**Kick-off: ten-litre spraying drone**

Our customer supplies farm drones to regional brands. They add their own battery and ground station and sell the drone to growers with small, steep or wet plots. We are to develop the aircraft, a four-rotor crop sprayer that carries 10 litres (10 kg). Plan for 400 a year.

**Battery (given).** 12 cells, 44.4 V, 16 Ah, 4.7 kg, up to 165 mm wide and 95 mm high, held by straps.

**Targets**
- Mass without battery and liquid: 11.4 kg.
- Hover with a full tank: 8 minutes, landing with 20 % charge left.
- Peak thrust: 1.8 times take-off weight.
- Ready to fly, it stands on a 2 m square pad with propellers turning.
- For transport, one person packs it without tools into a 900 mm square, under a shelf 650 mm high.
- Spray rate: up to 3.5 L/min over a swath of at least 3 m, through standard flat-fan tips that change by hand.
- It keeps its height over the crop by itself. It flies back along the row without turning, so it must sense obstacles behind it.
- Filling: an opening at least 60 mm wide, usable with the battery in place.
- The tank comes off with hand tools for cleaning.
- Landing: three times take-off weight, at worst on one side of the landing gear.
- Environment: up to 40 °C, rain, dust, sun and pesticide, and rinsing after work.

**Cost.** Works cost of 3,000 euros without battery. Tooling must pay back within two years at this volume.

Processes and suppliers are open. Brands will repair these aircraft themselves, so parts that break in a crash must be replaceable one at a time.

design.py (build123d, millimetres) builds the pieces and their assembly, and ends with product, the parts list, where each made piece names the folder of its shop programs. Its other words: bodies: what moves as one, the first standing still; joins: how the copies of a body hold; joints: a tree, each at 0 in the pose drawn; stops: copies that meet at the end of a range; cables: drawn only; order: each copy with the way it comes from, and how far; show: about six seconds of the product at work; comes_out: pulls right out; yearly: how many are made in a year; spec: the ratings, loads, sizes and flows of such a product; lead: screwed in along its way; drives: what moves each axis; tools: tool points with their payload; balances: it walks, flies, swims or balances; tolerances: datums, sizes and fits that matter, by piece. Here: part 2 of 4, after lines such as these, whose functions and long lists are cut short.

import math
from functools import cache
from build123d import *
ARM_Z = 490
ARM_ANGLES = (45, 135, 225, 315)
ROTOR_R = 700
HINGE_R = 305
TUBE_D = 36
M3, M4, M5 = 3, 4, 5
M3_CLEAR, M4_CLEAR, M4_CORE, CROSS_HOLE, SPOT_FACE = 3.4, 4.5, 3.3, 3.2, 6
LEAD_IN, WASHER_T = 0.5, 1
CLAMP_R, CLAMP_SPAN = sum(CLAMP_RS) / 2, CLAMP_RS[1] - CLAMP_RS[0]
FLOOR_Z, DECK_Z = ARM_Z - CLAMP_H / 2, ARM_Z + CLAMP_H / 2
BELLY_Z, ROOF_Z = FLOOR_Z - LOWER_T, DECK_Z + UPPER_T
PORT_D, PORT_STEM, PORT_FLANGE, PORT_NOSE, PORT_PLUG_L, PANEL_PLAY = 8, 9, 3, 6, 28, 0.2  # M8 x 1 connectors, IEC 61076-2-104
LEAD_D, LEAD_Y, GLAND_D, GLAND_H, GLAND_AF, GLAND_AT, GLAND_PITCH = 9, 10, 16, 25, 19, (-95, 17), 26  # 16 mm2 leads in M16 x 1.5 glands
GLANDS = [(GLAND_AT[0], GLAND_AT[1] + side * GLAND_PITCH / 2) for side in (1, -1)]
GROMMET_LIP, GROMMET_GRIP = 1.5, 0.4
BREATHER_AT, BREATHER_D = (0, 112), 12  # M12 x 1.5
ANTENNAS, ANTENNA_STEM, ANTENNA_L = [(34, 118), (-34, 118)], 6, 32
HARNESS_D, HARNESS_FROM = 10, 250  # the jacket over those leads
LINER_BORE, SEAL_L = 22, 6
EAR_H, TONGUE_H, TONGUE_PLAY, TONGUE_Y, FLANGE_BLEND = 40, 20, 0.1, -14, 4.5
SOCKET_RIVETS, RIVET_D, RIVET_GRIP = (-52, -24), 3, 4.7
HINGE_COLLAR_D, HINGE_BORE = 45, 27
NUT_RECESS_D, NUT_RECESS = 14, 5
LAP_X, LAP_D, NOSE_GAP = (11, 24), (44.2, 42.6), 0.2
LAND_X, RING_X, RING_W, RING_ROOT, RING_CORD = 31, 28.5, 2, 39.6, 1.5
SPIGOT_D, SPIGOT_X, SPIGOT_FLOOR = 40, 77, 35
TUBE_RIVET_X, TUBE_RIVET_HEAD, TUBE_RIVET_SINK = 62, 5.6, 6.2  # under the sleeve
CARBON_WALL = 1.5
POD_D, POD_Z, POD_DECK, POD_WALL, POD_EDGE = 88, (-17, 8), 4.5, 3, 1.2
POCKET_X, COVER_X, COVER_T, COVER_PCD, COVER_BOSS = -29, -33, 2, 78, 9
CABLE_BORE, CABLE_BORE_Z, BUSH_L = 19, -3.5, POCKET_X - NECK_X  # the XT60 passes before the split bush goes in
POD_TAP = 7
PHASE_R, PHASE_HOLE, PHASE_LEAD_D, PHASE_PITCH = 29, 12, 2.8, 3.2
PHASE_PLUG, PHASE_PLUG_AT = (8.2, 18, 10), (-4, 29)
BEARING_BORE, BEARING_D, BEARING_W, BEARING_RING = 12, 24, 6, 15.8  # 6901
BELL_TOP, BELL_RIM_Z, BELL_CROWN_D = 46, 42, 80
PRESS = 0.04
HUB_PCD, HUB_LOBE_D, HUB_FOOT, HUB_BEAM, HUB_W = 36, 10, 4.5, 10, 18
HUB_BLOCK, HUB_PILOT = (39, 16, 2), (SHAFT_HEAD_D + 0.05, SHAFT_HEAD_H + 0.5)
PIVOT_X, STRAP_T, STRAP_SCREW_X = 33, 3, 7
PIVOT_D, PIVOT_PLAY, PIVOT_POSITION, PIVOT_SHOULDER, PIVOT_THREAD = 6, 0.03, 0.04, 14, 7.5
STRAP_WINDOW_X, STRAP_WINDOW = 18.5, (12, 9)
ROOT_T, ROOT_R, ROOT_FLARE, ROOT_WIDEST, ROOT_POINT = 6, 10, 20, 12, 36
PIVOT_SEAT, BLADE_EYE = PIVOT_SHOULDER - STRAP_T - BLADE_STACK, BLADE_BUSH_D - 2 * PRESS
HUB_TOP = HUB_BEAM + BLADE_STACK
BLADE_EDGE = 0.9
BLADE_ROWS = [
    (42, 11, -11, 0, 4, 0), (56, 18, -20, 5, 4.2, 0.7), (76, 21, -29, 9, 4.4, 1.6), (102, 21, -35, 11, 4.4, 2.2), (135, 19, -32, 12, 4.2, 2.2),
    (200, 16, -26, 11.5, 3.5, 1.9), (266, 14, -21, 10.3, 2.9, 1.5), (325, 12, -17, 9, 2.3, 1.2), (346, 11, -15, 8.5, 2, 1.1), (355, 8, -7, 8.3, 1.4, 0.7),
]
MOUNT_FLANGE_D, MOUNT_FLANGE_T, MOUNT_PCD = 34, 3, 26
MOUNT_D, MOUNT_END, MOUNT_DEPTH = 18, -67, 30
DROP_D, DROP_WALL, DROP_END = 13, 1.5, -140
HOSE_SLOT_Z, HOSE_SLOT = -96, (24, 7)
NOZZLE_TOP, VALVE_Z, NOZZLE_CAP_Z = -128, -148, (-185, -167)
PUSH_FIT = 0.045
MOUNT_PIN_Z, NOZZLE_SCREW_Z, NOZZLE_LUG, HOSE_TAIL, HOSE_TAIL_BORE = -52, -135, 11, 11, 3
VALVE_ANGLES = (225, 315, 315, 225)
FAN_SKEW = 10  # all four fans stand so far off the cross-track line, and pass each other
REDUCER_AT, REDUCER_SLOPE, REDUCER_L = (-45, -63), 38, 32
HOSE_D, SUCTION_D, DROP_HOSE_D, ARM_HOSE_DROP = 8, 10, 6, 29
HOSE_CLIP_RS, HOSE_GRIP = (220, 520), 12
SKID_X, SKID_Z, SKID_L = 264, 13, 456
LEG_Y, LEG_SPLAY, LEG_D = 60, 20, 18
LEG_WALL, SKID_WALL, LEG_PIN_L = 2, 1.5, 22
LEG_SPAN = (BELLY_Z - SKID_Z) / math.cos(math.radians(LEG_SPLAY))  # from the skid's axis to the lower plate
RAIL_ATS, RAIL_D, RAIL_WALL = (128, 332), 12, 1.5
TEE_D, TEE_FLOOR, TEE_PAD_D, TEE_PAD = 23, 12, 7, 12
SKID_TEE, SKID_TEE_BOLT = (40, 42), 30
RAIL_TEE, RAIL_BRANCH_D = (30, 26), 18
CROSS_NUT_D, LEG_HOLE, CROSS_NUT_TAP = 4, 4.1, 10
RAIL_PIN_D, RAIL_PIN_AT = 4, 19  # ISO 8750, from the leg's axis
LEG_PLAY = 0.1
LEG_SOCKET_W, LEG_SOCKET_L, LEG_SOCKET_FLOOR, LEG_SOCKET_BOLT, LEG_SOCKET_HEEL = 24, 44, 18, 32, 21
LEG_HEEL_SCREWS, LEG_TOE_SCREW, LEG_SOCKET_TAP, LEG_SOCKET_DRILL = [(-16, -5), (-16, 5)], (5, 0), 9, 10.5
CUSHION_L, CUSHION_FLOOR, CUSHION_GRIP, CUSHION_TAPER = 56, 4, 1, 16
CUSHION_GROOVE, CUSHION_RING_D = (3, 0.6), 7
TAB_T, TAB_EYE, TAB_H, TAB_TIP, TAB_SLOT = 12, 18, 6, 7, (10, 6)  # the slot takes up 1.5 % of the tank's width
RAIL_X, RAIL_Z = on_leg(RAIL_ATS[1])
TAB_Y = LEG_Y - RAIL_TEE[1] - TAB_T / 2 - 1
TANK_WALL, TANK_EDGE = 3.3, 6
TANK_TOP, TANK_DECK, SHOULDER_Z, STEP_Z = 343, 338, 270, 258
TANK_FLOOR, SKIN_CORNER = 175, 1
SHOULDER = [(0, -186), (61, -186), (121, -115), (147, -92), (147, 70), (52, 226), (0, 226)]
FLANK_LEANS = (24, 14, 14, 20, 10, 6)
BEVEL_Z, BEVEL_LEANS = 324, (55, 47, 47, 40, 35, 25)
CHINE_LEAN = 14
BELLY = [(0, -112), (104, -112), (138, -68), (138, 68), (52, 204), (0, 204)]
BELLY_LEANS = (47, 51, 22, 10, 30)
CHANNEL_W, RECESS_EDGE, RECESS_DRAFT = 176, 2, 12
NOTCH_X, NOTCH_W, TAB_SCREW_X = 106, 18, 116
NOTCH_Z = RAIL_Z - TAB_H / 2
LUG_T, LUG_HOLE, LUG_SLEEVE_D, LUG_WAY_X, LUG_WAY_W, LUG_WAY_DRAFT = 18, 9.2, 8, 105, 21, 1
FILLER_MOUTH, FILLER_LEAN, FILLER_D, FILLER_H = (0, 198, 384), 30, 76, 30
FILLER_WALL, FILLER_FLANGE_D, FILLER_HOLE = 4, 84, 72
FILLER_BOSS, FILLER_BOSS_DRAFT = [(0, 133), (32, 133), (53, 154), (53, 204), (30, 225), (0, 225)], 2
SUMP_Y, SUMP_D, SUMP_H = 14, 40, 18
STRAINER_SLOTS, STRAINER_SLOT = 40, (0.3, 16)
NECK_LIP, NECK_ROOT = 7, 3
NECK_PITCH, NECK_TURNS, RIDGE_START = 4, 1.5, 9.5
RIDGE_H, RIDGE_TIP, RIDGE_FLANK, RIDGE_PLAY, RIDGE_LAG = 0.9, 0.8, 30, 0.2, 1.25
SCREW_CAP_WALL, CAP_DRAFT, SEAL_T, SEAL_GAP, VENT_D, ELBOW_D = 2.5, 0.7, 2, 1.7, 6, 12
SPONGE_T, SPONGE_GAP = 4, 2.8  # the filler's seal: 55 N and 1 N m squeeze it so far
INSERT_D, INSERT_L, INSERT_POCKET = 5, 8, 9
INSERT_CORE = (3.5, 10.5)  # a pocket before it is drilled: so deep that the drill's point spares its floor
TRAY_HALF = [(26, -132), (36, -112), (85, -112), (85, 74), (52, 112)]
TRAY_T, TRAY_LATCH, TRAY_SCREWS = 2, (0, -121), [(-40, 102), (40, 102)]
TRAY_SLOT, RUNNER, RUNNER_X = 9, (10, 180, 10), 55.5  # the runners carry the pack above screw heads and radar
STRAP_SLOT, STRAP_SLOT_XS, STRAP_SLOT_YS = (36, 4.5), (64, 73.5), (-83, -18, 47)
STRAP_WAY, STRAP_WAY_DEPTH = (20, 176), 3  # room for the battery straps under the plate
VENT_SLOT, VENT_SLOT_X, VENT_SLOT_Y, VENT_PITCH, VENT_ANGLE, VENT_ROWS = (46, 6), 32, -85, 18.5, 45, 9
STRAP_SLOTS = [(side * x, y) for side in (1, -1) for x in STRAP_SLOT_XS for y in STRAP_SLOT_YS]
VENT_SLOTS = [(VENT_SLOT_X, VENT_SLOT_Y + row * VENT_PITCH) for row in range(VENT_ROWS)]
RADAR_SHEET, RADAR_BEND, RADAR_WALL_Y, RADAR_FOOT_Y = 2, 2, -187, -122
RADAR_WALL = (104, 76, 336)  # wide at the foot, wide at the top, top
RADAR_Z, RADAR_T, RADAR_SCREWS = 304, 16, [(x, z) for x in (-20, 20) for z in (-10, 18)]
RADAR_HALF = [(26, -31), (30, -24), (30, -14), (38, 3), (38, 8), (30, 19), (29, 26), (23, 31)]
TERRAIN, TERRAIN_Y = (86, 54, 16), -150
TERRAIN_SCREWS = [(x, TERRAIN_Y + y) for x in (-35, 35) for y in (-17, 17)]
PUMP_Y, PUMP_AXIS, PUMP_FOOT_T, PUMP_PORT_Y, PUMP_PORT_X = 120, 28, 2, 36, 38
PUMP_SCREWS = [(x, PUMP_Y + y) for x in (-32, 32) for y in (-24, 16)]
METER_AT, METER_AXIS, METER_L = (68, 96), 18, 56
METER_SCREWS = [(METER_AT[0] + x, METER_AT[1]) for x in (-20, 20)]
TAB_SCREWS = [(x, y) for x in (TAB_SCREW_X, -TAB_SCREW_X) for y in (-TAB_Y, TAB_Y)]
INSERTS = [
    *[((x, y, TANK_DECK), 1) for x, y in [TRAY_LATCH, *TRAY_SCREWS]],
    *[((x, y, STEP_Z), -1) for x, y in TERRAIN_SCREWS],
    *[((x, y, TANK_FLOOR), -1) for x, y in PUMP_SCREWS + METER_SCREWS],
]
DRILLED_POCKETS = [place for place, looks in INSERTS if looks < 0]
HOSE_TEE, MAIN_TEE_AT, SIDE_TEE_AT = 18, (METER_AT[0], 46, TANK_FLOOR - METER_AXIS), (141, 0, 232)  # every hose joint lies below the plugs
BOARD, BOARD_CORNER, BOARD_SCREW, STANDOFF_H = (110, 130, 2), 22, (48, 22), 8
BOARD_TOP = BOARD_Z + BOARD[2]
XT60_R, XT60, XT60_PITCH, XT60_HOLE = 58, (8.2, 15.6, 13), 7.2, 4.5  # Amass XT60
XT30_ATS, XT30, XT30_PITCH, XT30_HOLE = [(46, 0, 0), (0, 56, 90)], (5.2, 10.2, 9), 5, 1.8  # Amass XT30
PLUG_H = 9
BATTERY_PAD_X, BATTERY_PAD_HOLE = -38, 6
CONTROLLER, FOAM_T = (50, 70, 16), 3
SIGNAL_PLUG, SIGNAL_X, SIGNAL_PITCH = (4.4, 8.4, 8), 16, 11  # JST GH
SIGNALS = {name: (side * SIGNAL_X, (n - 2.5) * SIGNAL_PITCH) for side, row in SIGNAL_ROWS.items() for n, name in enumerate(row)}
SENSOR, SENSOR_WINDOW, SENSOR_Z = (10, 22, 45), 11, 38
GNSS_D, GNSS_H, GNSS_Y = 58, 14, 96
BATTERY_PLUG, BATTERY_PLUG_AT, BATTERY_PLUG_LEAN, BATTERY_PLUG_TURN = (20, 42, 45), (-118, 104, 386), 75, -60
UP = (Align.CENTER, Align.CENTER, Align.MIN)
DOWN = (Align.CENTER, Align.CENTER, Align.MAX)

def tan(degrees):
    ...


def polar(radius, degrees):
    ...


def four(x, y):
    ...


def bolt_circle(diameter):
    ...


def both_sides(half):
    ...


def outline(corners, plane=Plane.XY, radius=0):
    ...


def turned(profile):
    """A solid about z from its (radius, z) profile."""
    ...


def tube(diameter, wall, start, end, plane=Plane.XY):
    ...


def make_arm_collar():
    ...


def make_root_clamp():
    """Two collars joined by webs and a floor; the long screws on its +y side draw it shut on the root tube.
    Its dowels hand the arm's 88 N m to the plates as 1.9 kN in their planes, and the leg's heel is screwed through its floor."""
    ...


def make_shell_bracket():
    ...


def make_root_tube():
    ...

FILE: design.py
# ================================================================ propeller
def make_propeller_hub():
    with BuildPart() as hub:
        with BuildSketch() as foot:
            SlotCenterToCenter(2 * PIVOT_X, HUB_W)
            side = HUB_PCD / math.sqrt(2) + HUB_LOBE_D
            RectangleRounded(side, side, HUB_LOBE_D / 2)
            fillet([v for v in foot.vertices() if abs(abs(v.Y) - HUB_W / 2) < 0.01 and abs(v.X) < side / 2 + 1], 3.5)
        extrude(amount=HUB_FOOT)
        with BuildSketch():
            SlotCenterToCenter(2 * PIVOT_X, HUB_W)
        extrude(amount=HUB_BEAM)
        with BuildSketch():  # the folded blades stop on this block
            RectangleRounded(*HUB_BLOCK)
        extrude(amount=HUB_TOP)
        Hole(HUB_PILOT[0] / 2, HUB_PILOT[1])
        with Locations(*bolt_circle(HUB_PCD)):
            Hole(M4_CLEAR / 2)
        with Locations((0, 0, HUB_BEAM)), GridLocations(2 * PIVOT_X, 0, 2, 1):
            CounterBoreHole(M5 / 2, PIVOT_D / 2, PIVOT_SEAT)
        with Locations((0, 0, HUB_TOP)), GridLocations(2 * STRAP_SCREW_X, 0, 2, 1):
            Hole(M3 / 2, POD_TAP)
    return hub.part


def make_hub_strap():
    with BuildPart() as strap:
        with BuildSketch():
            SlotCenterToCenter(2 * PIVOT_X, HUB_W)
            with GridLocations(2 * STRAP_WINDOW_X, 0, 2, 1):
                RectangleRounded(*STRAP_WINDOW, 3, mode=Mode.SUBTRACT)
        extrude(amount=STRAP_T)
        with GridLocations(2 * PIVOT_X, 0, 2, 1):
            Hole(PIVOT_D / 2)
        with GridLocations(2 * STRAP_SCREW_X, 0, 2, 1):
            Hole(M3_CLEAR / 2)
    return strap.part


def blade_line(row):
    """The four poles of a section's arched middle line, from the leading to the trailing edge, as (y, z)."""
    _, lead, trail, pitch, _, arch = row
    lead, trail = (Vector(y, y * tan(pitch) - arch) for y in (lead, trail))
    return lead, lead + (trail - lead) * 0.08 + (0, 0.8 * arch), lead + (trail - lead) * 0.55 + (0, 1.9 * arch), trail


def blade_section(row):
    lead, nose, tail, trail = blade_line(row)
    land, swell = Vector(0, BLADE_EDGE / 2), Vector(0, row[4] - BLADE_EDGE)
    with BuildSketch(Plane.YZ.offset(row[0] - PIVOT_X)) as section:
        with BuildLine():
            Bezier(lead + land, nose + land + swell * 1.1, tail + land + swell * 0.85, trail + land)
            Line(trail + land, trail - land)
            Bezier(trail - land, tail - land - swell * 0.1, nose - land - swell * 0.55, lead - land)
            Line(lead - land, lead + land)
        make_face()
    return section.sketch


def below_blade():
    """All that lies under the blade's parting, which follows its middle lines."""
    def section(row, shift=0):
        lead, nose, tail, trail = blade_line(row)
        with BuildSketch(Plane.YZ.offset(row[0] + shift - PIVOT_X)) as under:
            with BuildLine():
                Bezier(lead, nose, tail, trail)
                Polyline(trail, (-70, trail.Y), (-70, -50), (70, -50), (70, lead.Y), lead)
            make_face()
        return under.sketch

    with BuildPart() as room:
        loft([section(row) for row in BLADE_ROWS])
        for row, shift in ((BLADE_ROWS[0], -60), (BLADE_ROWS[-1], 40)):
            loft([section(row), section(row, shift)], ruled=True)
    return room.part


def blade_root():
    x, y = polar(ROOT_R, 90 + ROOT_FLARE)
    wide = y + (ROOT_WIDEST - x) * tan(ROOT_FLARE)
    with BuildSketch() as root:
        with BuildLine():
            ThreePointArc((x, y), (-ROOT_R, 0), (x, -y))
            FilletPolyline((x, -y), (ROOT_WIDEST, -wide), (ROOT_POINT, 0), (ROOT_WIDEST, wide), (x, y), radius=3)
        make_face()
    return root.sketch


@cache
def make_blade_ccw(eye=BLADE_EYE):
    """Origin at the pivot; the leading edge is at +y. Blades are weighed, marked with their weight to 0.1 g and paired within 0.1 g."""
    with BuildPart() as blade:
        loft([blade_section(row) for row in BLADE_ROWS])
        extrude(blade_root(), amount=ROOT_T / 2, both=True)
        Hole(eye / 2)
    return blade.part


def make_blade_cw(eye=BLADE_EYE):
    """Neighbouring rotors turn opposite ways."""
    with BuildPart() as blade:
        mirror(make_blade_ccw(eye), Plane.XZ)
    return blade.part


# ================================================================ drop nozzle
MOUNT_TOP = POD_Z[0] - COVER_T
MOUNT_PIN = Pos(0, 0, MOUNT_PIN_Z) * Rot(90, 0, 0)
NOZZLE_SCREW = Pos(-NOZZLE_LUG, 0, NOZZLE_SCREW_Z) * Rot(0, -90, 0)


def make_rod_mount():
    bore, under = (DROP_D + LEG_PLAY) / 2, MOUNT_TOP - MOUNT_FLANGE_T
    with BuildPart() as mount:
        revolve(outline([(0, MOUNT_TOP), (0, MOUNT_END + MOUNT_DEPTH), (bore, MOUNT_END + MOUNT_DEPTH), (bore, MOUNT_END + LEAD_IN), (bore + LEAD_IN, MOUNT_END),
                         (MOUNT_D / 2 - 1, MOUNT_END), (MOUNT_D / 2, MOUNT_END + 1), (MOUNT_D / 2, under), (MOUNT_FLANGE_D / 2, under), (MOUNT_FLANGE_D / 2, MOUNT_TOP)], Plane.XZ), Axis.Z)
        with Locations(*bolt_circle(MOUNT_PCD)):
            Hole(M3_CLEAR / 2)
        with Locations(MOUNT_PIN):
            Hole(RAIL_PIN_D / 2)
    return mount.part


def make_drop_tube():
    with BuildPart() as drop:
        add(tube(DROP_D, DROP_WALL, DROP_END, MOUNT_END + MOUNT_DEPTH))
        with BuildSketch(Plane.YZ), Locations((0, HOSE_SLOT_Z)):  # the hose enters here
            SlotOverall(*HOSE_SLOT, rotation=90)
        extrude(amount=-DROP_D, mode=Mode.SUBTRACT)
        with Locations(MOUNT_PIN):
            Hole(RAIL_PIN_D / 2)
        with Locations(NOZZLE_SCREW, Rot(0, 0, 90) * NOZZLE_SCREW):  # the nozzle's screw takes one of four holes, by the arm
            Hole(CROSS_HOLE / 2)
    return drop.part


def make_nozzle_body():
    """Socket for the drop tube, diaphragm anti-drip valve on the +x side, four-way bayonet spigot.
    The barbed hose tail stands out of the socket: the hose is drawn through the tube and nutted on before the nozzle goes up."""
    low = NOZZLE_CAP_Z[1] - 10
    with BuildPart() as body:
        revolve(outline([(0, low), (6.5, low), (6.5, VALVE_Z - 9), (8, VALVE_Z - 8), (8, NOZZLE_TOP - 10), (10, NOZZLE_TOP - 9), (10, NOZZLE_TOP - 5),
                         (8, NOZZLE_TOP - 4), (8, NOZZLE_TOP), (DROP_D / 2 - PUSH_FIT, NOZZLE_TOP), (DROP_D / 2 - PUSH_FIT, DROP_END), (0, DROP_END)], Plane.XZ), Axis.Z)
        valve = Plane((0, 0, VALVE_Z), x_dir=(0, 1, 0), z_dir=(1, 0, 0))
        with BuildSketch(valve):
            Circle(7)
        extrude(amount=28)
        with BuildSketch(valve.offset(11)):
            Circle(12.5)
            with PolarLocations(13.5, 8):
                Circle(2.5, mode=Mode.SUBTRACT)
        extrude(amount=9)
        tip = NOZZLE_TOP + HOSE_TAIL
        add(turned([(0, DROP_END), (4, DROP_END), (4, NOZZLE_TOP + 3), (2.1, NOZZLE_TOP + 3), (2.1, tip - 3), (2.5, tip - 3), (2, tip), (0, tip)]))
        with Locations(NOZZLE_SCREW):
            Cylinder(3.5, NOZZLE_LUG - DROP_D / 2, align=DOWN)
            Hole(M3 / 2, NOZZLE_LUG - DROP_D / 2 + 1)
        with Locations((0, 0, tip)):
            Hole(HOSE_TAIL_BORE / 2, tip - low)
        with Locations((0, 0, low)):
            Hole(3, VALVE_Z - low)
    return body.part


def make_hose_nut():
    """The union nut that squeezes the hose onto the nozzle's barb."""
    with BuildPart() as nut:
        add(tube(9.6, 0.8, NOZZLE_TOP, NOZZLE_TOP + 5))
        add(tube(9.6, 4.8 - DROP_HOSE_D / 2, NOZZLE_TOP + 5, NOZZLE_TOP + HOSE_TAIL))
    return nut.part


def make_nozzle_cap():
    low, high = NOZZLE_CAP_Z
    with BuildPart() as cap:
        revolve(outline([(4, low), (8, low), (10, low + 4), (10.5, high - 1), (9.5, high), (6.5, high), (6.5, high - 12), (4, high - 12)], Plane.XZ), Axis.Z)
        with Locations((0, 0, high - 5)), GridLocations(0, 19, 1, 2):
            Box(7, 5, 7)
        with Locations((9.5, 0, low + 2)):  # thumb wing
            Box(5, 2, 14)
    return cap.part


def make_spray_tip():
    low, high = NOZZLE_CAP_Z
    with BuildPart() as tip:
        revolve(outline([(0.6, low - 4), (2.5, low - 4), (4, low - 2), (4, high - 12), (6.5, high - 12), (6.5, high - 10), (2.5, high - 10), (0.6, low - 2)], Plane.XZ), Axis.Z)
        with Locations((0, 0, low - 4)):
            Box(10, 0.8, 3, mode=Mode.SUBTRACT)
    return tip.part


def make_hose_reducer():
    end = REDUCER_L / 2
    return turned([(4, -end), (6, -end), (6, 2 - end), (7, 2 - end), (7, -5), (5, -3), (5, 3), (6.5, 5), (6.5, end - 2), (5.5, end - 2), (5.5, end), (3, end), (3, 0), (4, 0)])


def make_hose_tee():
    """The run lies along y, the branch points down."""
    with BuildPart() as tee:
        for radius, mode in ((7, Mode.ADD), (4, Mode.SUBTRACT)):
            Cylinder(radius, 2 * HOSE_TEE, rotation=(90, 0, 0), mode=mode)
            Cylinder(radius - 0.2 * (mode == Mode.ADD), HOSE_TEE, align=DOWN, mode=mode)
    return tee.part


# ================================================================ landing gear; z runs up the leg, y along the skid
LEG_ENDS = (TEE_FLOOR, LEG_SPAN - LEG_SOCKET_FLOOR)
LEG_BOLTS = (SKID_TEE_BOLT, RAIL_ATS[0], LEG_SPAN - LEG_SOCKET_BOLT)
LEG_PIN = Pos(0, 0, RAIL_ATS[1]) * Rot(90, 0, 0)  # on the neutral axis, where a landing bends the leg most


def make_leg():
    with BuildPart() as leg:
        add(tube(LEG_D, LEG_WALL, *LEG_ENDS))
        with Locations(*[Pos(0, 0, z) * Rot(0, 90, 0) for z in LEG_BOLTS]):
            Hole(LEG_HOLE / 2)
        with Locations(LEG_PIN):
            Hole(RAIL_PIN_D / 2)
    return leg.part


def make_skid():
    with BuildPart() as skid:
        add(tube(LEG_D, SKID_WALL, -SKID_L / 2, SKID_L / 2, Plane.XZ))
        with Locations(*[Pos(0, y, 0) * Rot(0, 90, 0) for y in (-LEG_Y, LEG_Y)]):
            Hole(LEG_HOLE / 2)
    return skid.part


RAIL_PINS = [Pos(0, side * (LEG_Y - RAIL_PIN_AT), 0) * Rot(0, 90, 0) for side in (-1, 1)]
TAB_PINS = [Pos(0, side * TAB_Y, 0) * Rot(0, LEG_SPLAY, 0) for side in (-1, 1)]


def drilled_rail(pins):
    with BuildPart() as part:
        add(tube(RAIL_D, RAIL_WALL, TEE_FLOOR - LEG_Y, LEG_Y - TEE_FLOOR, Plane.XZ))
        with Locations(*pins):
            Hole(RAIL_PIN_D / 2)
    return part.part


def make_side_rail():
    return drilled_rail(RAIL_PINS)


def make_tank_rail():
    """Its pins lead the twist of the tank's tabs into the legs."""
    return drilled_rail(RAIL_PINS + TAB_PINS)


def tee(run, branch, branch_d, branch_bore, pads, holes):
    """The run lies along y, the branch rises along z, the cross bolts pass along x."""
    with BuildPart() as part:
        Cylinder(TEE_D / 2, run, rotation=(90, 0, 0))
        Cylinder(branch_d / 2, branch, align=UP)
        with BuildSketch(Plane.YZ), Locations(*[(0, z) for z in pads]):
            Circle(TEE_PAD_D / 2)
        extrude(amount=TEE_PAD, both=True)
        Cylinder((LEG_D + LEG_PLAY) / 2, run, rotation=(90, 0, 0), mode=Mode.SUBTRACT)
        with Locations((0, 0, branch)):
            Hole(branch_bore / 2, branch - TEE_FLOOR)
        mouths = [*part.faces().sort_by(Axis.Y)[::len(part.faces()) - 1], part.faces().sort_by(Axis.Z)[-1]]
        chamfer([e for f in mouths for e in f.inner_wires()[0].edges()], LEAD_IN)
        for z, d in holes:
            with Locations(Pos(0, 0, z) * Rot(0, 90, 0)):
                Hole(d / 2)
    return part.part


def make_skid_tee():
    return tee(*SKID_TEE, TEE_D - 0.4, LEG_D + LEG_PLAY, (0, SKID_TEE_BOLT), [(0, LEG_HOLE), (SKID_TEE_BOLT, LEG_HOLE)])


def rail_tee_moulding():
    return tee(*RAIL_TEE, RAIL_BRANCH_D, RAIL_D + LEG_PLAY, (0,), [(RAIL_PIN_AT, RAIL_PIN_D)])


def make_rail_tee():
    with BuildPart() as part:
        add(rail_tee_moulding())
        with Locations(Rot(0, 90, 0)):
            Hole(LEG_HOLE / 2)
    return part.part


def make_tank_tee():
    """The same moulding, drilled along its branch for the leg's pin."""
    with BuildPart() as part:
        add(rail_tee_moulding())
        Hole(RAIL_PIN_D / 2)
    return part.part


def leg_socket_profile():
    """(x, z) from the point where the leg's axis meets the lower plate."""
    down, across = Vector(polar(1, LEG_SPLAY - 90)), Vector(polar(LEG_SOCKET_W / 2, LEG_SPLAY))
    toe = LEG_SOCKET_W / 2 / math.cos(math.radians(LEG_SPLAY))
    slanted = [down * LEG_SOCKET_FLOOR - across, down * LEG_SOCKET_L - across, down * LEG_SOCKET_L + across]
    return [(toe, 0), (-LEG_SOCKET_HEEL, 0), (-LEG_SOCKET_HEEL, -10), *[(p.X, p.Y) for p in slanted]]


def make_leg_socket():
    with BuildPart() as socket:
        extrude(outline(leg_socket_profile(), Plane.XZ, 1), amount=LEG_SOCKET_W / 2, both=True)
        with Locations(Rot(0, -LEG_SPLAY, 0) * Pos(0, 0, -LEG_SOCKET_L) * Rot(180, 0, 0)):
            CounterSinkHole((LEG_D + LEG_PLAY) / 2, (LEG_D + LEG_PLAY) / 2 + LEAD_IN, LEG_SOCKET_L - LEG_SOCKET_FLOOR, 90)
        with Locations(Rot(0, -LEG_SPLAY, 0) * Pos(0, 0, -LEG_SOCKET_BOLT) * Rot(0, 90, 0)):
            Hole(LEG_HOLE / 2)
        with Locations(*LEG_HEEL_SCREWS, LEG_TOE_SCREW):
            add(turned([(0, 0), (M4_CORE / 2, 0), (M4_CORE / 2, -LEG_SOCKET_DRILL), (0, -LEG_SOCKET_DRILL - 1)]), mode=Mode.SUBTRACT)
            Hole(M4 / 2, LEG_SOCKET_TAP)
    return socket.part


def make_skid_cushion():
    """Origin on the skid's end; the mouth is at -z. A groove runs round it where the taper ends, and another round the middle of its end."""
    bore, mouth, (wide, deep), ring = (LEG_D - CUSHION_GRIP) / 2, CUSHION_FLOOR - CUSHION_L, CUSHION_GROOVE, CUSHION_RING_D / 2
    waist = mouth + CUSHION_TAPER
    with BuildPart() as cushion:
        revolve(outline([(0, 0), (bore, 0), (bore, mouth + LEAD_IN), (bore + LEAD_IN, mouth), (bore + 2, mouth),
                         (SKID_Z, waist), (SKID_Z - deep, waist + wide / 2), (SKID_Z, waist + wide), (SKID_Z, CUSHION_FLOOR),
                         (ring + wide / 2, CUSHION_FLOOR), (ring, CUSHION_FLOOR - deep), (ring - wide / 2, CUSHION_FLOOR), (0, CUSHION_FLOOR)], Plane.XZ), Axis.Z)
        fillet(cushion.edges().filter_by(GeomType.CIRCLE).group_by(Axis.Z)[-1].sort_by(SortBy.RADIUS)[-1], 7)
    return cushion.part


def make_tank_tab():
    """Origin on the rail's axis; the tongue points to -x."""
    reach = RAIL_X - TAB_SCREW_X
    with BuildPart() as tab:
        with BuildSketch(Plane.XZ) as side:
            RectangleRounded(TAB_EYE, TAB_EYE, 2)
            Rectangle(reach + TAB_TIP, TAB_H, align=(Align.MAX, Align.CENTER))
            fillet([v for v in side.vertices() if abs(v.X + TAB_EYE / 2) < 0.01 and abs(v.Y) < TAB_H / 2 + 0.01], 3.5)
            Circle((RAIL_D + LEG_PLAY) / 2, mode=Mode.SUBTRACT)
        extrude(amount=TAB_T / 2, both=True)
        Hole(RAIL_PIN_D / 2)
        with BuildSketch(), Locations((-reach, 0)):
            SlotOverall(*TAB_SLOT)
        extrude(amount=TAB_H, both=True, mode=Mode.SUBTRACT)
    return tab.part


# ================================================================ tank
MOUTH = Pos(*FILLER_MOUTH) * Rot(-FILLER_LEAN, 0, 0)  # leans forward, so that a funnel clears the canopy
FILLER_SEAT = MOUTH * Pos(0, 0, -FILLER_H)


def facets(half, z, leans, side):
    """Planes through the sides of a level outline that lean inward above (1) or below (-1) it; their normals point out."""
    planes = []
    for (x0, y0), (x1, y1), lean in zip(half, half[1:], leans):
        out = Vector(y1 - y0, x0 - x1).normalized()
        for hand in (1, -1) if x0 and x1 else (1,):
            planes.append(Plane((hand * x0, y0, z), z_dir=(hand * out.X, out.Y, side * tan(lean))))
    return planes


def faceted(planes, low, high, wall, hollows=()):
    """The block between two levels, cut by the planes and hollows, with rounded edges."""
    with BuildPart() as block:
        with Locations((0, 0, low + TANK_EDGE)):
            Box(600, 700, high - low - 2 * TANK_EDGE, align=UP)
        for plane in planes:
            split(bisect_by=plane.offset(-TANK_EDGE), keep=Keep.BOTTOM)
        for hollow in hollows:
            add(hollow, mode=Mode.SUBTRACT)
        offset(amount=TANK_EDGE - wall, kind=Kind.ARC)
    return block.part


def thread_ridge(radius, side, z):
    """A moulded thread that rises from z, outside (1) or inside (-1) a wall."""
    root, tip, foot = radius - side * LEAD_IN, radius + side * RIDGE_H, RIDGE_TIP / 2 + (RIDGE_H + LEAD_IN) * tan(RIDGE_FLANK)
    with BuildPart() as ridge:
        with BuildLine():
            Helix(NECK_PITCH, NECK_TURNS * NECK_PITCH, radius, (0, 0, z))
        sweep(outline([(root, z - foot), (tip, z - RIDGE_TIP / 2), (tip - RIDGE_TIP * tan(3), z + RIDGE_TIP / 2), (root, z + foot)], Plane.XZ), is_frenet=True)
    return ridge.part.rotate(Axis.Z, 90)


def tank_neck(diameter, height, wall):
    """A closed, threaded neck on z = 0 with a coned root."""
    r, ease = diameter / 2 - wall, wall * tan(22.5)
    root = diameter / 2 + NECK_ROOT - ease + 1
    with BuildPart() as neck:
        revolve(outline([(0, -5 - wall), (root, -5 - wall), (root, -1 - wall), (r, NECK_ROOT - ease),
                         (r, height - wall - SKIN_CORNER), (r - SKIN_CORNER, height - wall), (0, height - wall)], Plane.XZ), Axis.Z)
        if not wall:
            add(thread_ridge(r, 1, height - RIDGE_START))
    return neck.part


def tank_recess(length, width, wall, depth=40, draft=RECESS_DRAFT, bevel=0):
    """A drafted hollow with its floor on z = 0."""
    with BuildPart() as recess:
        for size, plane, mode in ((length, Plane.XZ, Mode.ADD), (width, Plane.YZ, Mode.INTERSECT)):
            foot = size / 2 + wall * tan(45 - draft / 2)
            extrude(outline(both_sides([(foot, -wall), (foot + depth * tan(draft), depth - wall)]), plane), amount=400, both=True, mode=mode)
        corners = recess.edges() - recess.edges().group_by(Axis.Z)[-1]
        if bevel:
            chamfer(corners, bevel + wall * (2 - math.sqrt(2)))
        else:
            fillet(corners, RECESS_EDGE + wall)
    return recess.part


def lug_flute():
    """Under each notch it leaves a lug, which is bolted through. It is drawn larger by the radius of the tank's edges."""
    return tank_recess(50, LUG_WAY_W, TANK_EDGE, NOTCH_Z - TANK_FLOOR, LUG_WAY_DRAFT, RECESS_EDGE)


def lug_hole(wall):
    """Moulded round a pin, with a lead-in at both mouths."""
    r, end = LUG_HOLE / 2 + wall, LUG_T / 2 - wall
    half = [(r, end - SKIN_CORNER), (r + 2 * SKIN_CORNER, end + SKIN_CORNER), (0, end + SKIN_CORNER)]
    return turned([*[(x, -z) for x, z in reversed(half)], *half])


def insert_pocket(diameter, depth, wall):
    r = diameter / 2 + wall
    with BuildPart() as pocket:
        Cylinder(r, depth + 0.9 * wall, align=DOWN)  # the skin is thinner over the pin's tip
        if wall:
            fillet(pocket.edges().sort_by(Axis.Z)[0], wall)
            with Locations((0, 0, LEAD_IN - wall)):
                Cone(r - LEAD_IN, r + SKIN_CORNER + LEAD_IN, SKIN_CORNER + 2 * LEAD_IN, align=DOWN)
    return pocket.part


def facing(place, way):
    return Pos(*place) * Rot(0 if way > 0 else 180, 0, 0)


@cache
def tank_form(wall):
    """The tank as it leaves the mould, solid; with a wall, the room inside it."""
    flanks = facets(SHOULDER, SHOULDER_Z, FLANK_LEANS, 1)
    bevels = []
    for flank, bevel in zip(flanks, facets(SHOULDER, SHOULDER_Z, BEVEL_LEANS, 1)):
        climb = Vector(0, 0, 1) - flank.z_dir * flank.z_dir.Z
        bevels.append(Plane(flank.origin + climb * ((BEVEL_Z - SHOULDER_Z) / climb.Z), z_dir=bevel.z_dir))
    chines = facets(SHOULDER, SHOULDER_Z, [CHINE_LEAN] * len(FLANK_LEANS), -1)
    flutes = [facing((x, y, NOTCH_Z - LUG_T), -1) * lug_flute() for x, y in four(LUG_WAY_X + 25, TAB_Y)]
    with BuildPart() as form:
        add(faceted(flanks + bevels + chines, STEP_Z, TANK_TOP, wall, flutes))
        with BuildPart(mode=Mode.ADD):
            add(faceted(facets(BELLY, STEP_Z, BELLY_LEANS, -1), TANK_FLOOR, SHOULDER_Z + TANK_EDGE, wall, flutes))
            split(bisect_by=Plane.XY.offset(STEP_Z + TANK_EDGE + 1), keep=Keep.BOTTOM)
        with Locations((0, 0, TANK_DECK)):
            add(tank_recess(CHANNEL_W, 600, wall), mode=Mode.SUBTRACT)
        with Locations((0, STRAP_SLOT_YS[1], TANK_DECK - STRAP_WAY_DEPTH)), GridLocations(sum(STRAP_SLOT_XS), 0, 2, 1):
            add(tank_recess(*STRAP_WAY, wall), mode=Mode.SUBTRACT)
        with Locations(*[(x, y, NOTCH_Z - LUG_T / 2) for x, y in TAB_SCREWS]):
            add(lug_hole(wall), mode=Mode.SUBTRACT)
        for x, y in four(NOTCH_X + 25, TAB_Y):
            add(Pos(x, y, NOTCH_Z) * tank_recess(50, NOTCH_W, wall), mode=Mode.SUBTRACT)
        add(faceted([*facets(FILLER_BOSS, SHOULDER_Z, [FILLER_BOSS_DRAFT] * len(FILLER_BOSS), 1), Plane(FILLER_SEAT)], SHOULDER_Z, BELLY_Z, wall))
        root = facets(FILLER_BOSS, TANK_DECK + NECK_ROOT, [45] * len(FILLER_BOSS), 1)
        add(faceted(root + [bevel.offset(-1) for bevel in bevels], BEVEL_Z - 2 * TANK_EDGE, TANK_TOP + TANK_EDGE, wall).split(Plane(FILLER_SEAT).offset(-wall - 1), Keep.BOTTOM))
        with Locations(facing((0, SUMP_Y, TANK_FLOOR), -1)):
            add(tank_neck(SUMP_D, SUMP_H, wall))
        for place, looks in INSERTS:
            pin = INSERT_CORE if place in DRILLED_POCKETS else (INSERT_D, INSERT_POCKET)
            add(facing(place, looks) * insert_pocket(*pin, wall), mode=Mode.SUBTRACT)
    return form.part


def make_tank():
    with BuildPart() as tank:
        add(tank_form(0))
        with Locations(FILLER_SEAT):
            Hole(FILLER_HOLE / 2, 2 * TANK_WALL)
        with Locations((0, SUMP_Y, TANK_FLOOR - SUMP_H)):
            Hole(SUMP_D / 2 - NECK_LIP, 2 * TANK_WALL)
        with Locations(*DRILLED_POCKETS):
            Hole(INSERT_D / 2, INSERT_POCKET)
        add(tank_form(TANK_WALL), mode=Mode.SUBTRACT)
    return tank.part


def make_filler_neck():
    """Origin in its mouth. It is spin-welded to the tank's boss, because a leaning neck would not leave the mould."""
    r, bore, flange, pilot, seat = FILLER_D / 2, FILLER_D / 2 - FILLER_WALL, FILLER_FLANGE_D / 2, FILLER_HOLE / 2, -FILLER_H
    with BuildPart() as neck:
        revolve(outline([(bore, 0), (bore, seat - TANK_WALL), (pilot - LEAD_IN, seat - TANK_WALL), (pilot, seat - TANK_WALL + LEAD_IN), (pilot, seat),
                         (flange, seat), (flange, seat + FILLER_WALL), (r, seat + FILLER_WALL), (r, 0)], Plane.XZ), Axis.Z)
        add(thread_ridge(r, 1, -RIDGE_START))
    return neck.part


def screw_cap(neck, depth, gap, hole, ribs):
    """A ribbed cap; its ceiling is z = 0 and its mouth looks down."""
    bore = neck / 2 + RIDGE_H + RIDGE_PLAY
    r, height = bore + SCREW_CAP_WALL, depth + SCREW_CAP_WALL
    with BuildPart() as cap:
        revolve(outline([(0, -depth), (r + height * tan(1), -depth), (r, SCREW_CAP_WALL), (0, SCREW_CAP_WALL)], Plane.XZ), Axis.Z)
        fillet(cap.faces().sort_by(Axis.Z)[-1].edges(), 2)
        with BuildSketch(Plane.XY.offset(-depth)), PolarLocations(r, ribs):
            Rectangle(3.6, 3.6)
        extrude(amount=depth, taper=2)
        Cone(bore + (depth - RIDGE_START) * tan(CAP_DRAFT), bore - RIDGE_START * tan(CAP_DRAFT), depth, align=DOWN, mode=Mode.SUBTRACT)
        add(thread_ridge(bore, -1, -gap - RIDGE_START - RIDGE_LAG))
        Hole(hole / 2)
    return cap.part


FILLER_CAP_DEPTH, SUMP_CAP_DEPTH = 19, SUMP_H - NECK_ROOT


def make_filler_cap():
    return screw_cap(FILLER_D, FILLER_CAP_DEPTH, SPONGE_GAP, VENT_D, 18)


def make_outlet_cap():
    return screw_cap(SUMP_D, SUMP_CAP_DEPTH, SEAL_GAP, ELBOW_D + 0.2, 12)


def make_filler_seal():
    return tube(FILLER_D + 2 * RIDGE_H, NECK_LIP, 0, SPONGE_T)


def make_outlet_seal():
    return tube(SUMP_D + 2 * RIDGE_H, NECK_LIP, 0, SEAL_T)

def make_battery_plate():
    with BuildPart() as plate:
        with BuildSketch():
            add(outline(both_sides(TRAY_HALF), radius=6))
            with Locations(*STRAP_SLOTS):
                SlotOverall(*STRAP_SLOT, rotation=90, mode=Mode.SUBTRACT)
            for side in (1, -1):
                with Locations(*[(side * x, y) for x, y in VENT_SLOTS]):
                    SlotOverall(*VENT_SLOT, rotation=side * VENT_ANGLE, mode=Mode.SUBTRACT)
            with Locations(*TRAY_SCREWS):  # these take up the tank's shrinkage
                SlotOverall(TRAY_SLOT, M4_CLEAR, rotation=90, mode=Mode.SUBTRACT)
        extrude(amount=TRAY_T)
        with Locations(TRAY_LATCH):
            Hole(M4_CLEAR / 2)
    return plate.part


def make_battery_runner():
    with BuildPart() as runner:
        with BuildSketch():
            SlotOverall(RUNNER[1], RUNNER[0], rotation=90)
        extrude(amount=RUNNER[2])
    return runner.part


def make_radar_bracket():
    """Origin at the inside corner of the bend; the foot runs to +y, the wall rises."""
    foot, (wide, narrow, top) = RADAR_FOOT_Y - RADAR_WALL_Y, RADAR_WALL
    t, high = RADAR_SHEET, top - STEP_Z
    with BuildPart() as bracket:
        with BuildSketch(Plane.YZ) as side:
            Polygon((0, 0), (0, high), (-t, high), (-t, -t), (foot, -t), (foot, 0), align=None)
            fillet(side.vertices().sort_by_distance((0, 0, 0))[0], RADAR_BEND)
            fillet(side.vertices().sort_by_distance((-t, -t, 0))[0], RADAR_BEND + t)
        extrude(amount=wide / 2, both=True)
        extrude(outline(both_sides([(wide / 2, -t), (wide / 2, 3 * t), (narrow / 2, high)]), Plane.XZ), amount=2 * foot, both=True, mode=Mode.INTERSECT)
        with Locations(*[(x, y - RADAR_WALL_Y) for x, y in TERRAIN_SCREWS]):
            Hole(M4_CLEAR / 2)
        with Locations(*[Pos(x, 0, RADAR_Z - STEP_Z + z) * Rot(90, 0, 0) for x, z in RADAR_SCREWS]):
            Hole(M3_CLEAR / 2)
    return bracket.part


# ================================================================ bought units and the circuit board
def make_distribution_board():
    with BuildPart() as board:
        with BuildSketch() as plan:
            Rectangle(*BOARD[:2])
            chamfer(plan.vertices(), BOARD_CORNER)
        extrude(amount=BOARD[2])
        with Locations(*four(*BOARD_SCREW)):
            Hole(CROSS_HOLE / 2)
        with PolarLocations(XT60_R, 4, ARM_ANGLES[0]), GridLocations(0, XT60_PITCH, 1, 2):
            Hole(XT60_HOLE / 2)
        with Locations(*[Pos(x, y) * Rot(0, 0, angle) for x, y, angle in XT30_ATS]), GridLocations(0, XT30_PITCH, 1, 2):
            Hole(XT30_HOLE / 2)
        with Locations((BATTERY_PAD_X, 0)), GridLocations(0, 2 * LEAD_Y, 1, 2):
            Hole(BATTERY_PAD_HOLE / 2)
    return board.part


RADAR_GLAND = RADAR_HALF[-1][1] + 13


def make_obstacle_radar():
    """Its back lies on y = 0 and it looks along -y."""
    with BuildPart() as radar:
        extrude(outline(both_sides(RADAR_HALF), Plane.XZ, 3), amount=RADAR_T, dir=(0, -1, 0))
        chamfer(radar.faces().sort_by(Axis.Y)[0].edges(), 1.2)
        with Locations((0, -RADAR_T / 2, RADAR_GLAND)):
            add(turned([(0, -14), (7, -14), (7, -10), (5.5, -10), (5.5, -8), (6.5, -8), (6.5, -3), (3.5, 0), (0, 0)]))
        with Locations(*[Pos(x, 0, z) * Rot(90, 0, 0) for x, z in RADAR_SCREWS]):
            Hole(M3 / 2, 7)
    return radar.part


def module(length, width, height):
    """The case of an electronic unit, standing on z = 0."""
    with BuildPart() as case:
        with BuildSketch():
            RectangleRounded(length, width, 4)
        extrude(amount=height)
        chamfer(case.edges().group_by(Axis.Z)[-1], 1)
    return case.part


def make_terrain_radar():
    with BuildPart() as radar:
        add(module(*TERRAIN))
        with Locations(*[(x, y - TERRAIN_Y, TERRAIN[2]) for x, y in TERRAIN_SCREWS]):
            CounterBoreHole(M4_CLEAR / 2, 4.2, TERRAIN[2] - 4)
    return radar.part


def make_gnss_receiver():
    with BuildPart() as puck:
        Cylinder(GNSS_D / 2, GNSS_H, align=UP)
        fillet(puck.edges().sort_by(Axis.Z)[-1], 5)
    return puck.part


def make_flight_controller():
    """Its keyed sockets look up through the window of the upper plate."""
    with BuildPart() as controller:
        add(module(*CONTROLLER))
        for x, y in SIGNALS.values():
            extrude(Pos(x, y) * keyed_section(*SIGNAL_PLUG[:2], CONTROLLER[2]), amount=-SIGNAL_PLUG[2] / 2, mode=Mode.SUBTRACT)
    return controller.part


def make_signal_plug():
    with BuildPart() as plug:
        extrude(keyed_section(SIGNAL_PLUG[0] + 2 * PRESS, SIGNAL_PLUG[1] + 2 * PRESS), amount=SIGNAL_PLUG[2] / 2, both=True)
    return plug.part


def make_current_sensor():
    """The plus lead passes through its window, along x."""
    with BuildPart() as sensor:
        add(module(*SENSOR))
        with Locations(Pos(0, 0, SENSOR_Z) * Rot(0, 90, 0)):
            Hole(SENSOR_WINDOW / 2)
    return sensor.part


def make_tank_socket():
    """Its flange bears on z = 0, with the stem above and the threaded nose below."""
    with BuildPart() as socket:
        with Locations((0, 0, PORT_STEM)):
            Cylinder(PORT_D / 2, PORT_STEM + PORT_FLANGE + PORT_NOSE, align=DOWN)
        with Locations((0, 0, -PORT_FLANGE)):
            add(hexagon(11, PORT_FLANGE, PORT_D))
    return socket.part


def make_tank_plug():
    top, end = -PORT_FLANGE, -PORT_FLANGE - PORT_PLUG_L
    return turned([(0, top - PORT_NOSE - 1), (PORT_D / 2, top - PORT_NOSE - 1), (PORT_D / 2, top), (5.2, top), (5.2, top - 9), (4.5, top - 9), (4.5, end + 8), (2.8, end), (0, end)])


def make_breather():
    """Air passes from the holes in its head through a membrane, which is left undrawn"""
    with BuildPart() as vent:
        add(turned([(0, -6), (7.5, -6), (8.5, -5), (8.5, 0), (BREATHER_D / 2, 0), (BREATHER_D / 2, PORT_STEM), (3, PORT_STEM), (3, -4.5), (0, -4.5)]))
        with Locations(Pos(0, 0, -3) * Rot(0, 90, 0)):
            Hole(1)
    return vent.part


def make_antenna():
    return turned([(0, -ANTENNA_L), (3, -ANTENNA_L), (4, 1 - ANTENNA_L), (5, 0), (ANTENNA_STEM / 2, 0), (ANTENNA_STEM / 2, PORT_STEM), (0, PORT_STEM)])


def make_damping_pad():
    with BuildPart() as pad:
        with BuildSketch():
            RectangleRounded(CONTROLLER[0] - 4, CONTROLLER[1] - 4, 4)
        extrude(amount=FOAM_T)
    return pad.part


def keyed_section(depth, width, z=0):
    """An XT connector's outline: two corners are cut off as its key."""
    with BuildSketch(Plane.XY.offset(z)) as section:
        Rectangle(depth, width)
        chamfer(section.vertices().group_by(Axis.Y)[0], depth / 3)
    return section.sketch


def xt_socket(depth, width, height):
    with BuildPart() as socket:
        extrude(keyed_section(depth, width), amount=height)
        extrude(keyed_section(depth - 1.4, width - 1.4, height / 2), amount=height, mode=Mode.SUBTRACT)
    return socket.part


def xt_plug(depth, width, height):
    """As mated on its socket; the leads leave its angled boot along +x."""
    with BuildPart() as plug:
        extrude(keyed_section(depth - 1.4 + 2 * PRESS, width - 1.4 + 2 * PRESS, height / 2), amount=height / 2)
        extrude(keyed_section(depth, width, height), amount=PLUG_H)
    return plug.part


def make_battery_plug():
    with BuildPart() as plug:
        with BuildSketch():
            RectangleRounded(BATTERY_PLUG[0] - 3, BATTERY_PLUG[1] - 3, 5)
        extrude(amount=-BATTERY_PLUG[2])
        with BuildSketch(Plane.XY.offset(-6)):
            RectangleRounded(*BATTERY_PLUG[:2], 3)
        extrude(amount=-20)
        with Locations((0, 0, -BATTERY_PLUG[2])), GridLocations(0, 2 * LEAD_Y, 1, 2):
            Hole(6, 16)
        with GridLocations(0, 2 * LEAD_Y, 1, 2):  # solder cups
            Hole(LEAD_D / 2, BATTERY_PLUG[2] / 2)
    return plug.part


def make_pump():
    """Hangs from z = 0: foot, eccentric housing, valve head with its two push-fit ports, and the motor's stator."""
    axis = Plane((0, 0, -PUMP_AXIS), x_dir=(1, 0, 0), z_dir=(0, 1, 0))
    with BuildPart() as pump:
        with BuildSketch(), Locations((0, -4)):
            RectangleRounded(76, 52, 6)
        extrude(amount=-PUMP_FOOT_T)
        with BuildSketch(axis.offset(-14)):
            RectangleRounded(44, 2 * (PUMP_AXIS - PUMP_FOOT_T), 10)
        extrude(amount=36)
        with BuildSketch(axis.offset(22)):
            RectangleRounded(48, 48, 8)
        extrude(amount=28)
        with BuildSketch(axis.offset(-14)):
            Circle(18)
        extrude(amount=-22)
        with Locations((0, PUMP_PORT_Y, -PUMP_AXIS)):
            Cylinder(8, 2 * PUMP_PORT_X, rotation=(0, 90, 0))
            Cylinder(3, 2 * PUMP_PORT_X, rotation=(0, 90, 0), mode=Mode.SUBTRACT)
        for side, hose in ((-1, SUCTION_D), (1, HOSE_D)):
            with Locations(Pos(side * PUMP_PORT_X, PUMP_PORT_Y, -PUMP_AXIS) * Rot(0, side * 90, 0)):
                Hole(hose / 2, HOSE_GRIP)
        with Locations(*[(x, y - PUMP_Y) for x, y in PUMP_SCREWS]):
            Hole(M4_CLEAR / 2, PUMP_FOOT_T)
    return pump.part


def make_pump_rotor():
    return turned([(18.05, 15), (22, 15), (22, 38), (20, 40), (0, 40), (0, 36.05), (18.05, 36.05)])


def make_flow_meter():
    with BuildPart() as meter:
        with BuildSketch():
            SlotCenterToCenter(40, 11)
        extrude(amount=-PUMP_FOOT_T)
        Cylinder(15, METER_AXIS + 8, align=DOWN)
        with Locations((0, 0, -METER_AXIS)):
            Cylinder(7, METER_L, rotation=(90, 0, 0))
            Cylinder(3, METER_L, rotation=(90, 0, 0), mode=Mode.SUBTRACT)
            with GridLocations(0, METER_L - HOSE_GRIP, 1, 2):  # push-fit ports
                Cylinder(HOSE_D / 2, HOSE_GRIP, rotation=(90, 0, 0), mode=Mode.SUBTRACT)
        with Locations(*[(x - METER_AT[0], 0) for x, _ in METER_SCREWS]):
            Hole(M4_CLEAR / 2)
    return meter.part


ELBOW_DROP, ELBOW_REACH = 14, 20


def make_outlet_elbow():
    """Bulkhead elbow: its M12 x 1 stem rises from z = 0, its hose leaves along -x."""
    with BuildPart() as elbow:
        Cylinder(ELBOW_D / 2, 9, align=UP)
        with BuildSketch():
            RegularPolygon(9, 6, major_radius=False)
        extrude(amount=-4)
        Cylinder(8, ELBOW_DROP + 8, align=DOWN)
        with Locations((0, 0, -ELBOW_DROP)):
            Cylinder(7.5, ELBOW_REACH, rotation=(0, -90, 0), align=UP)
            Cylinder(4, ELBOW_REACH, rotation=(0, -90, 0), align=UP, mode=Mode.SUBTRACT)
        with Locations(Pos(-ELBOW_REACH, 0, -ELBOW_DROP) * Rot(0, -90, 0)):  # push-fit port
            Hole(SUCTION_D / 2, HOSE_GRIP)
        Hole(4.2, ELBOW_DROP + 5)
    return elbow.part


def make_strainer():
    """Screws onto the elbow's stem as its nut. Its 0.3 mm slots equal the 50 mesh that the tips ask for."""
    with BuildPart() as strainer:
        revolve(outline([(ELBOW_D / 2, 0), (10, 0), (10, 5), (9, 6), (9, 26), (0, 26), (0, 24), (8, 24), (8, 7), (ELBOW_D / 2, 7)], Plane.XZ), Axis.Z)
        with Locations((0, 0, 15.5)), PolarLocations(8.5, STRAINER_SLOTS):
            Box(3, *STRAINER_SLOT, mode=Mode.SUBTRACT)
    return strainer.part


def make_vent_valve():
    r, top = VENT_D / 2, SCREW_CAP_WALL
    return turned([(0.8, -3), (r - 0.5, -3), (r + 0.8, 0), (r, 0), (r, top), (8, top), (6, top + 2), (0.8, top + 2.5)])


def make_phase_grommet():
    """Plugs the pod's deck, whose top is z = 0, and is drawn as the three leads stretch it."""
    r = PHASE_HOLE / 2 + 0.15
    with BuildPart() as grommet:
        add(turned([(0, -POD_DECK), (r - LEAD_IN, -POD_DECK), (r, LEAD_IN - POD_DECK), (r, 0), (r + 0.7, 0), (r + 0.7, 1), (0, 1)]))
        with GridLocations(0, PHASE_PITCH, 1, 3):
            Hole(PHASE_LEAD_D / 2)
    return grommet.part


def sleeve_grommet(seat, bore, length, eye):
    """Its flange lies under z = 0 and has the eye in it; its mouth is rounded."""
    r = seat / 2 + GROMMET_GRIP
    with BuildPart() as grommet:
        add(turned([(0, -GROMMET_LIP), (r + 1.3, -GROMMET_LIP), (r + 1.3, 0), (r, 0), (r, 4), (r - LEAD_IN, 5), (r - LEAD_IN, length), (bore / 2, length), (bore / 2, 0), (0, 0)]))
        fillet(grommet.edges().filter_by(GeomType.CIRCLE).group_by(Axis.Z)[-1].sort_by(SortBy.RADIUS)[0], 1.5)
        Hole(eye / 2)
    return grommet.part


def make_tube_seal():
    """Shuts the inner hinge, grips the harness and keeps it off the metal."""
    return sleeve_grommet(HINGE_BORE, LINER_BORE, SEAL_L, HARNESS_D)


def make_hinge_liner():
    """The harness slides over its mouth as the arm folds."""
    return sleeve_grommet(HINGE_BORE, LINER_BORE, SPIGOT_FLOOR - LAP_X[0] + 1, LINER_BORE)


def make_cable_bush():
    return sleeve_grommet(CABLE_BORE, CABLE_BORE - 5, BUSH_L, HARNESS_D)


def make_hose_clip():
    """Origin on the arm's axis; its saddle sticks under the tube."""
    with BuildPart() as clip:
        with BuildSketch(Plane.YZ):
            Rectangle(9, ARM_HOSE_DROP, align=(Align.CENTER, Align.MAX))
            Circle(TUBE_D / 2, mode=Mode.SUBTRACT)
            with Locations((0, -ARM_HOSE_DROP)):
                Circle(HOSE_D / 2 + 1.4)
                Circle(HOSE_D / 2 + 0.1, mode=Mode.SUBTRACT)
                Rectangle(HOSE_D - 2, HOSE_D, align=(Align.CENTER, Align.MAX), mode=Mode.SUBTRACT)
        extrude(amount=5, both=True)
    return clip.part


def make_ring_screw():
    """M4 thumb screw with its D-ring folded flat."""
    with BuildPart() as screw:
        Cylinder(M4 / 2, 8, align=DOWN)
        Cylinder(5.5, 4, align=UP)
        with BuildSketch(Plane.XY.offset(1.5)), Locations((9, 0)):
            SlotOverall(25, 18)
            SlotOverall(21, 14, mode=Mode.SUBTRACT)
        extrude(amount=2)
    return screw.part


# ================================================================ standard parts
def socket_screw(d, length, head, key):
    """Shank down from z = 0 under the given head profile, with its hexagon socket."""
    top = head[-1][1]
    with BuildPart() as screw:
        revolve(outline([(0, -length), (0.38 * d, -length), (d / 2, 0.12 * d - length), *head, (0, top)], Plane.XZ), Axis.Z)
        with BuildSketch(Plane.XY.offset(top)):
            RegularPolygon(key / 2, 6, major_radius=False)
        extrude(amount=-0.35 * d, mode=Mode.SUBTRACT)
    return screw.part


@cache
def button_screw(d, length):  # ISO 7380
    return socket_screw(d, length, [(d / 2, 0), (0.95 * d, 0), (0.95 * d, 0.1 * d), (0.75 * d, 0.37 * d), (0.42 * d, 0.55 * d)], {3: 2, 4: 2.5, 5: 3}[d])


@cache
def cap_screw(d, length):  # ISO 4762
    head, key = {3: (5.5, 2.5), 4: (7, 3)}[d]
    return socket_screw(d, length, [(d / 2, 0), (head / 2, 0), (head / 2, 0.9 * d), (head / 2 - 0.1 * d, d)], key)


def make_countersunk_screw():  # ISO 10642 M3 x 10
    return socket_screw(M3, 10, [(1.5, -1.86), (3.36, 0)], 2)


def make_pivot_screw():  # button-head shoulder screw
    r = (PIVOT_D - PIVOT_PLAY) / 2
    return socket_screw(M5, PIVOT_SHOULDER + PIVOT_THREAD, [(M5 / 2, -PIVOT_SHOULDER), (r, -PIVOT_SHOULDER), (r, 0), (5.25, 0), (5.25, 0.9), (4.2, 2.3), (2.4, 3.3)], 3)


def make_tube_rivet():
    """As set: its head lies sunk in the spigot, so that the sleeve passes over it."""
    top, grip = (TUBE_RIVET_HEAD - TUBE_RIVET_SINK) / 2, (SPIGOT_D - TUBE_D) / 2 + CARBON_WALL
    return turned([(0.7, top), (TUBE_RIVET_HEAD / 2, top), (RIVET_D / 2, (RIVET_D - TUBE_RIVET_SINK) / 2), (RIVET_D / 2, -grip),
                   (2.2, -grip - 0.2), (2.2, -grip - 1.2), (0.7, -grip - 2)])


def make_cross_nut():
    """A sleeve nut as long as the joint is wide: its screw tightens on it, and not on the hollow tube."""
    with BuildPart() as nut:
        add(socket_screw(CROSS_NUT_D, TEE_PAD, [(CROSS_NUT_D / 2, 0), (4, 0), (4, 0.6), (2.5, 1.5)], 2))
        Cylinder(CROSS_NUT_D / 2, 2 * TEE_PAD, align=DOWN)
        with Locations((0, 0, -2 * TEE_PAD)):
            Hole(M3 / 2, CROSS_NUT_TAP)
    return nut.part


def make_rivet():
    """As set: a round head on each side of the grip."""
    head, height = 0.875 * RIVET_D, 0.6 * RIVET_D
    dome = (head ** 2 + height ** 2) / (2 * height)
    with BuildPart() as rivet:
        with Locations((0, 0, height - dome)):
            Sphere(dome)
        split(bisect_by=Plane.XY)
        Cylinder(RIVET_D / 2, RIVET_GRIP / 2, align=DOWN)
        mirror(about=Plane.XY.offset(-RIVET_GRIP / 2))
    return rivet.part


def make_lead_gland():  # M16 x 1.5
    with BuildPart() as gland:
        add(turned([(0, -8), (GLAND_D / 2, -8), (GLAND_D / 2, 5.5), (10.6, 5.5), (10.6, 19), (7.6, GLAND_H), (0, GLAND_H)]))
        add(hexagon(GLAND_AF, 3.5, GLAND_D))
        Hole(LEAD_D / 2)
    return gland.part


def hexagon(across, height, bore):
    with BuildPart() as part:
        with BuildSketch():
            RegularPolygon(across / 2, 6, major_radius=False)
            Circle(bore / 2, mode=Mode.SUBTRACT)
        extrude(amount=height)
    return part.part


def locknut(d, across, nut, height):  # ISO 7040
    with BuildPart() as part:
        add(hexagon(across, nut, d))
        add(tube(0.94 * across, (0.94 * across - d) / 2, nut, height))
    return part.part


def washer(diameter, thickness, bore=5.3):
    return tube(diameter, (diameter - bore) / 2, 0, thickness)


def dowel(d, length):  # ISO 2338
    return turned([(0, 0), (0.4 * d, 0), (d / 2, 0.1 * d), (d / 2, length - 0.1 * d), (0.4 * d, length), (0, length)])


def spring_pin(length):  # ISO 8750
    return tube(RAIL_PIN_D + 2 * PRESS, 0.75, -length / 2, length / 2)


def make_o_ring():
    with BuildPart() as ring:
        Torus((RING_ROOT + RING_CORD) / 2, RING_CORD / 2)
    return ring.part


def raceway(radius):
    """The groove in which the balls run; they are drawn as one with the outer ring"""
    return [(radius, BEARING_W / 2 + 1.5), (radius - 0.7, BEARING_W / 2), (radius, BEARING_W / 2 - 1.5)]


def make_inner_ring():
    bore, land, w = BEARING_BORE / 2, BEARING_RING / 2, BEARING_W
    return turned([(bore, 0), (bore, w), (land, w), *raceway(land), (land, 0)])


def make_outer_ring():
    inside, land, w = BEARING_RING / 2 + 0.03, BEARING_D / 2 - 1.9, BEARING_W
    return turned([(inside, 0.3), (land, 0.3), (land, 0), (BEARING_D / 2, 0), (BEARING_D / 2, w), (land, w), (land, w - 0.3), (inside, w - 0.3), *raceway(inside)])


# ================================================================ places
FLIP = Rot(180, 0, 0)
ARMS = [Rot(0, 0, angle) * Pos(0, 0, ARM_Z) for angle in ARM_ANGLES]
CLAMPS = [arm * Pos(CLAMP_R, 0, 0) for arm in ARMS]
HINGES = [arm * Pos(HINGE_R, 0, 0) for arm in ARMS]
HINGE_NUT_Z = NUT_RECESS - EAR_H / 2 - WASHER_T
PODS = [arm * Pos(ROTOR_R, 0, 0) for arm in ARMS]
HUBS = [pod * Pos(0, 0, BELL_TOP) * Rot(0, 0, 90) for pod in PODS]
PIVOTS = [hub * Rot(0, 0, angle) * Pos(PIVOT_X, 0, HUB_BEAM) for hub in HUBS for angle in (0, 180)]
NOZZLES = [Pos(pod.position) * Rot(0, 0, angle) for pod, angle in zip(PODS, VALVE_ANGLES)]
FANS = [Pos(pod.position) * Rot(0, 0, FAN_SKEW) for pod in PODS]
PHASE_SOCKET = Pos(*PHASE_PLUG_AT, POD_Z[0])
REDUCER = Pos(REDUCER_AT[0], 0, REDUCER_AT[1]) * Rot(0, 90 + REDUCER_SLOPE, 0)
HANDS = [Rot(0, 0, 0), Rot(0, 0, 180)]  # right, left
SKIDS = [hand * Pos(SKID_X, 0, SKID_Z) * Rot(0, -LEG_SPLAY, 0) for hand in HANDS]
LEGS = [skid * Pos(0, y, 0) for skid in SKIDS for y in (-LEG_Y, LEG_Y)]
TABS = [hand * Pos(RAIL_X, y, RAIL_Z) for hand in HANDS for y in (-TAB_Y, TAB_Y)]
FILLER = MOUTH * Pos(0, 0, SPONGE_GAP)
SUMP = Pos(0, SUMP_Y, TANK_FLOOR - SUMP_H - SEAL_GAP)
ELBOW = SUMP * Pos(0, 0, -SCREW_CAP_WALL) * Rot(0, 0, 35)
PUMP = Pos(0, PUMP_Y, TANK_FLOOR)
METER = Pos(*METER_AT, TANK_FLOOR)
RADAR = Pos(0, RADAR_WALL_Y - RADAR_SHEET, RADAR_Z)
PLUG = Pos(*BATTERY_PLUG_AT) * Rot(0, 0, BATTERY_PLUG_TURN) * Rot(0, BATTERY_PLUG_LEAN, 0) * Rot(0, 0, 90)
PLUS_SPAN = Vector(BATTERY_PAD_X, LEAD_Y) - Vector(GLANDS[0])
CURRENT_SENSOR = Plane(Vector(*GLANDS[0], FLOOR_Z) + PLUS_SPAN / 2, x_dir=PLUS_SPAN, z_dir=(0, 0, 1)).location
CONTROLLER_TOP = BOARD_TOP + FOAM_T + CONTROLLER[2]
XT60S = [Rot(0, 0, angle) * Pos(XT60_R, 0, BOARD_TOP) for angle in ARM_ANGLES]
XT30S = [Pos(x, y, BOARD_TOP) * Rot(0, 0, angle) for x, y, angle in XT30_ATS]

if __name__ == "__main__":
    root_clamp, shell_bracket, arm_collar, root_tube = make_root_clamp(), make_shell_bracket(), make_arm_collar(), make_root_tube()
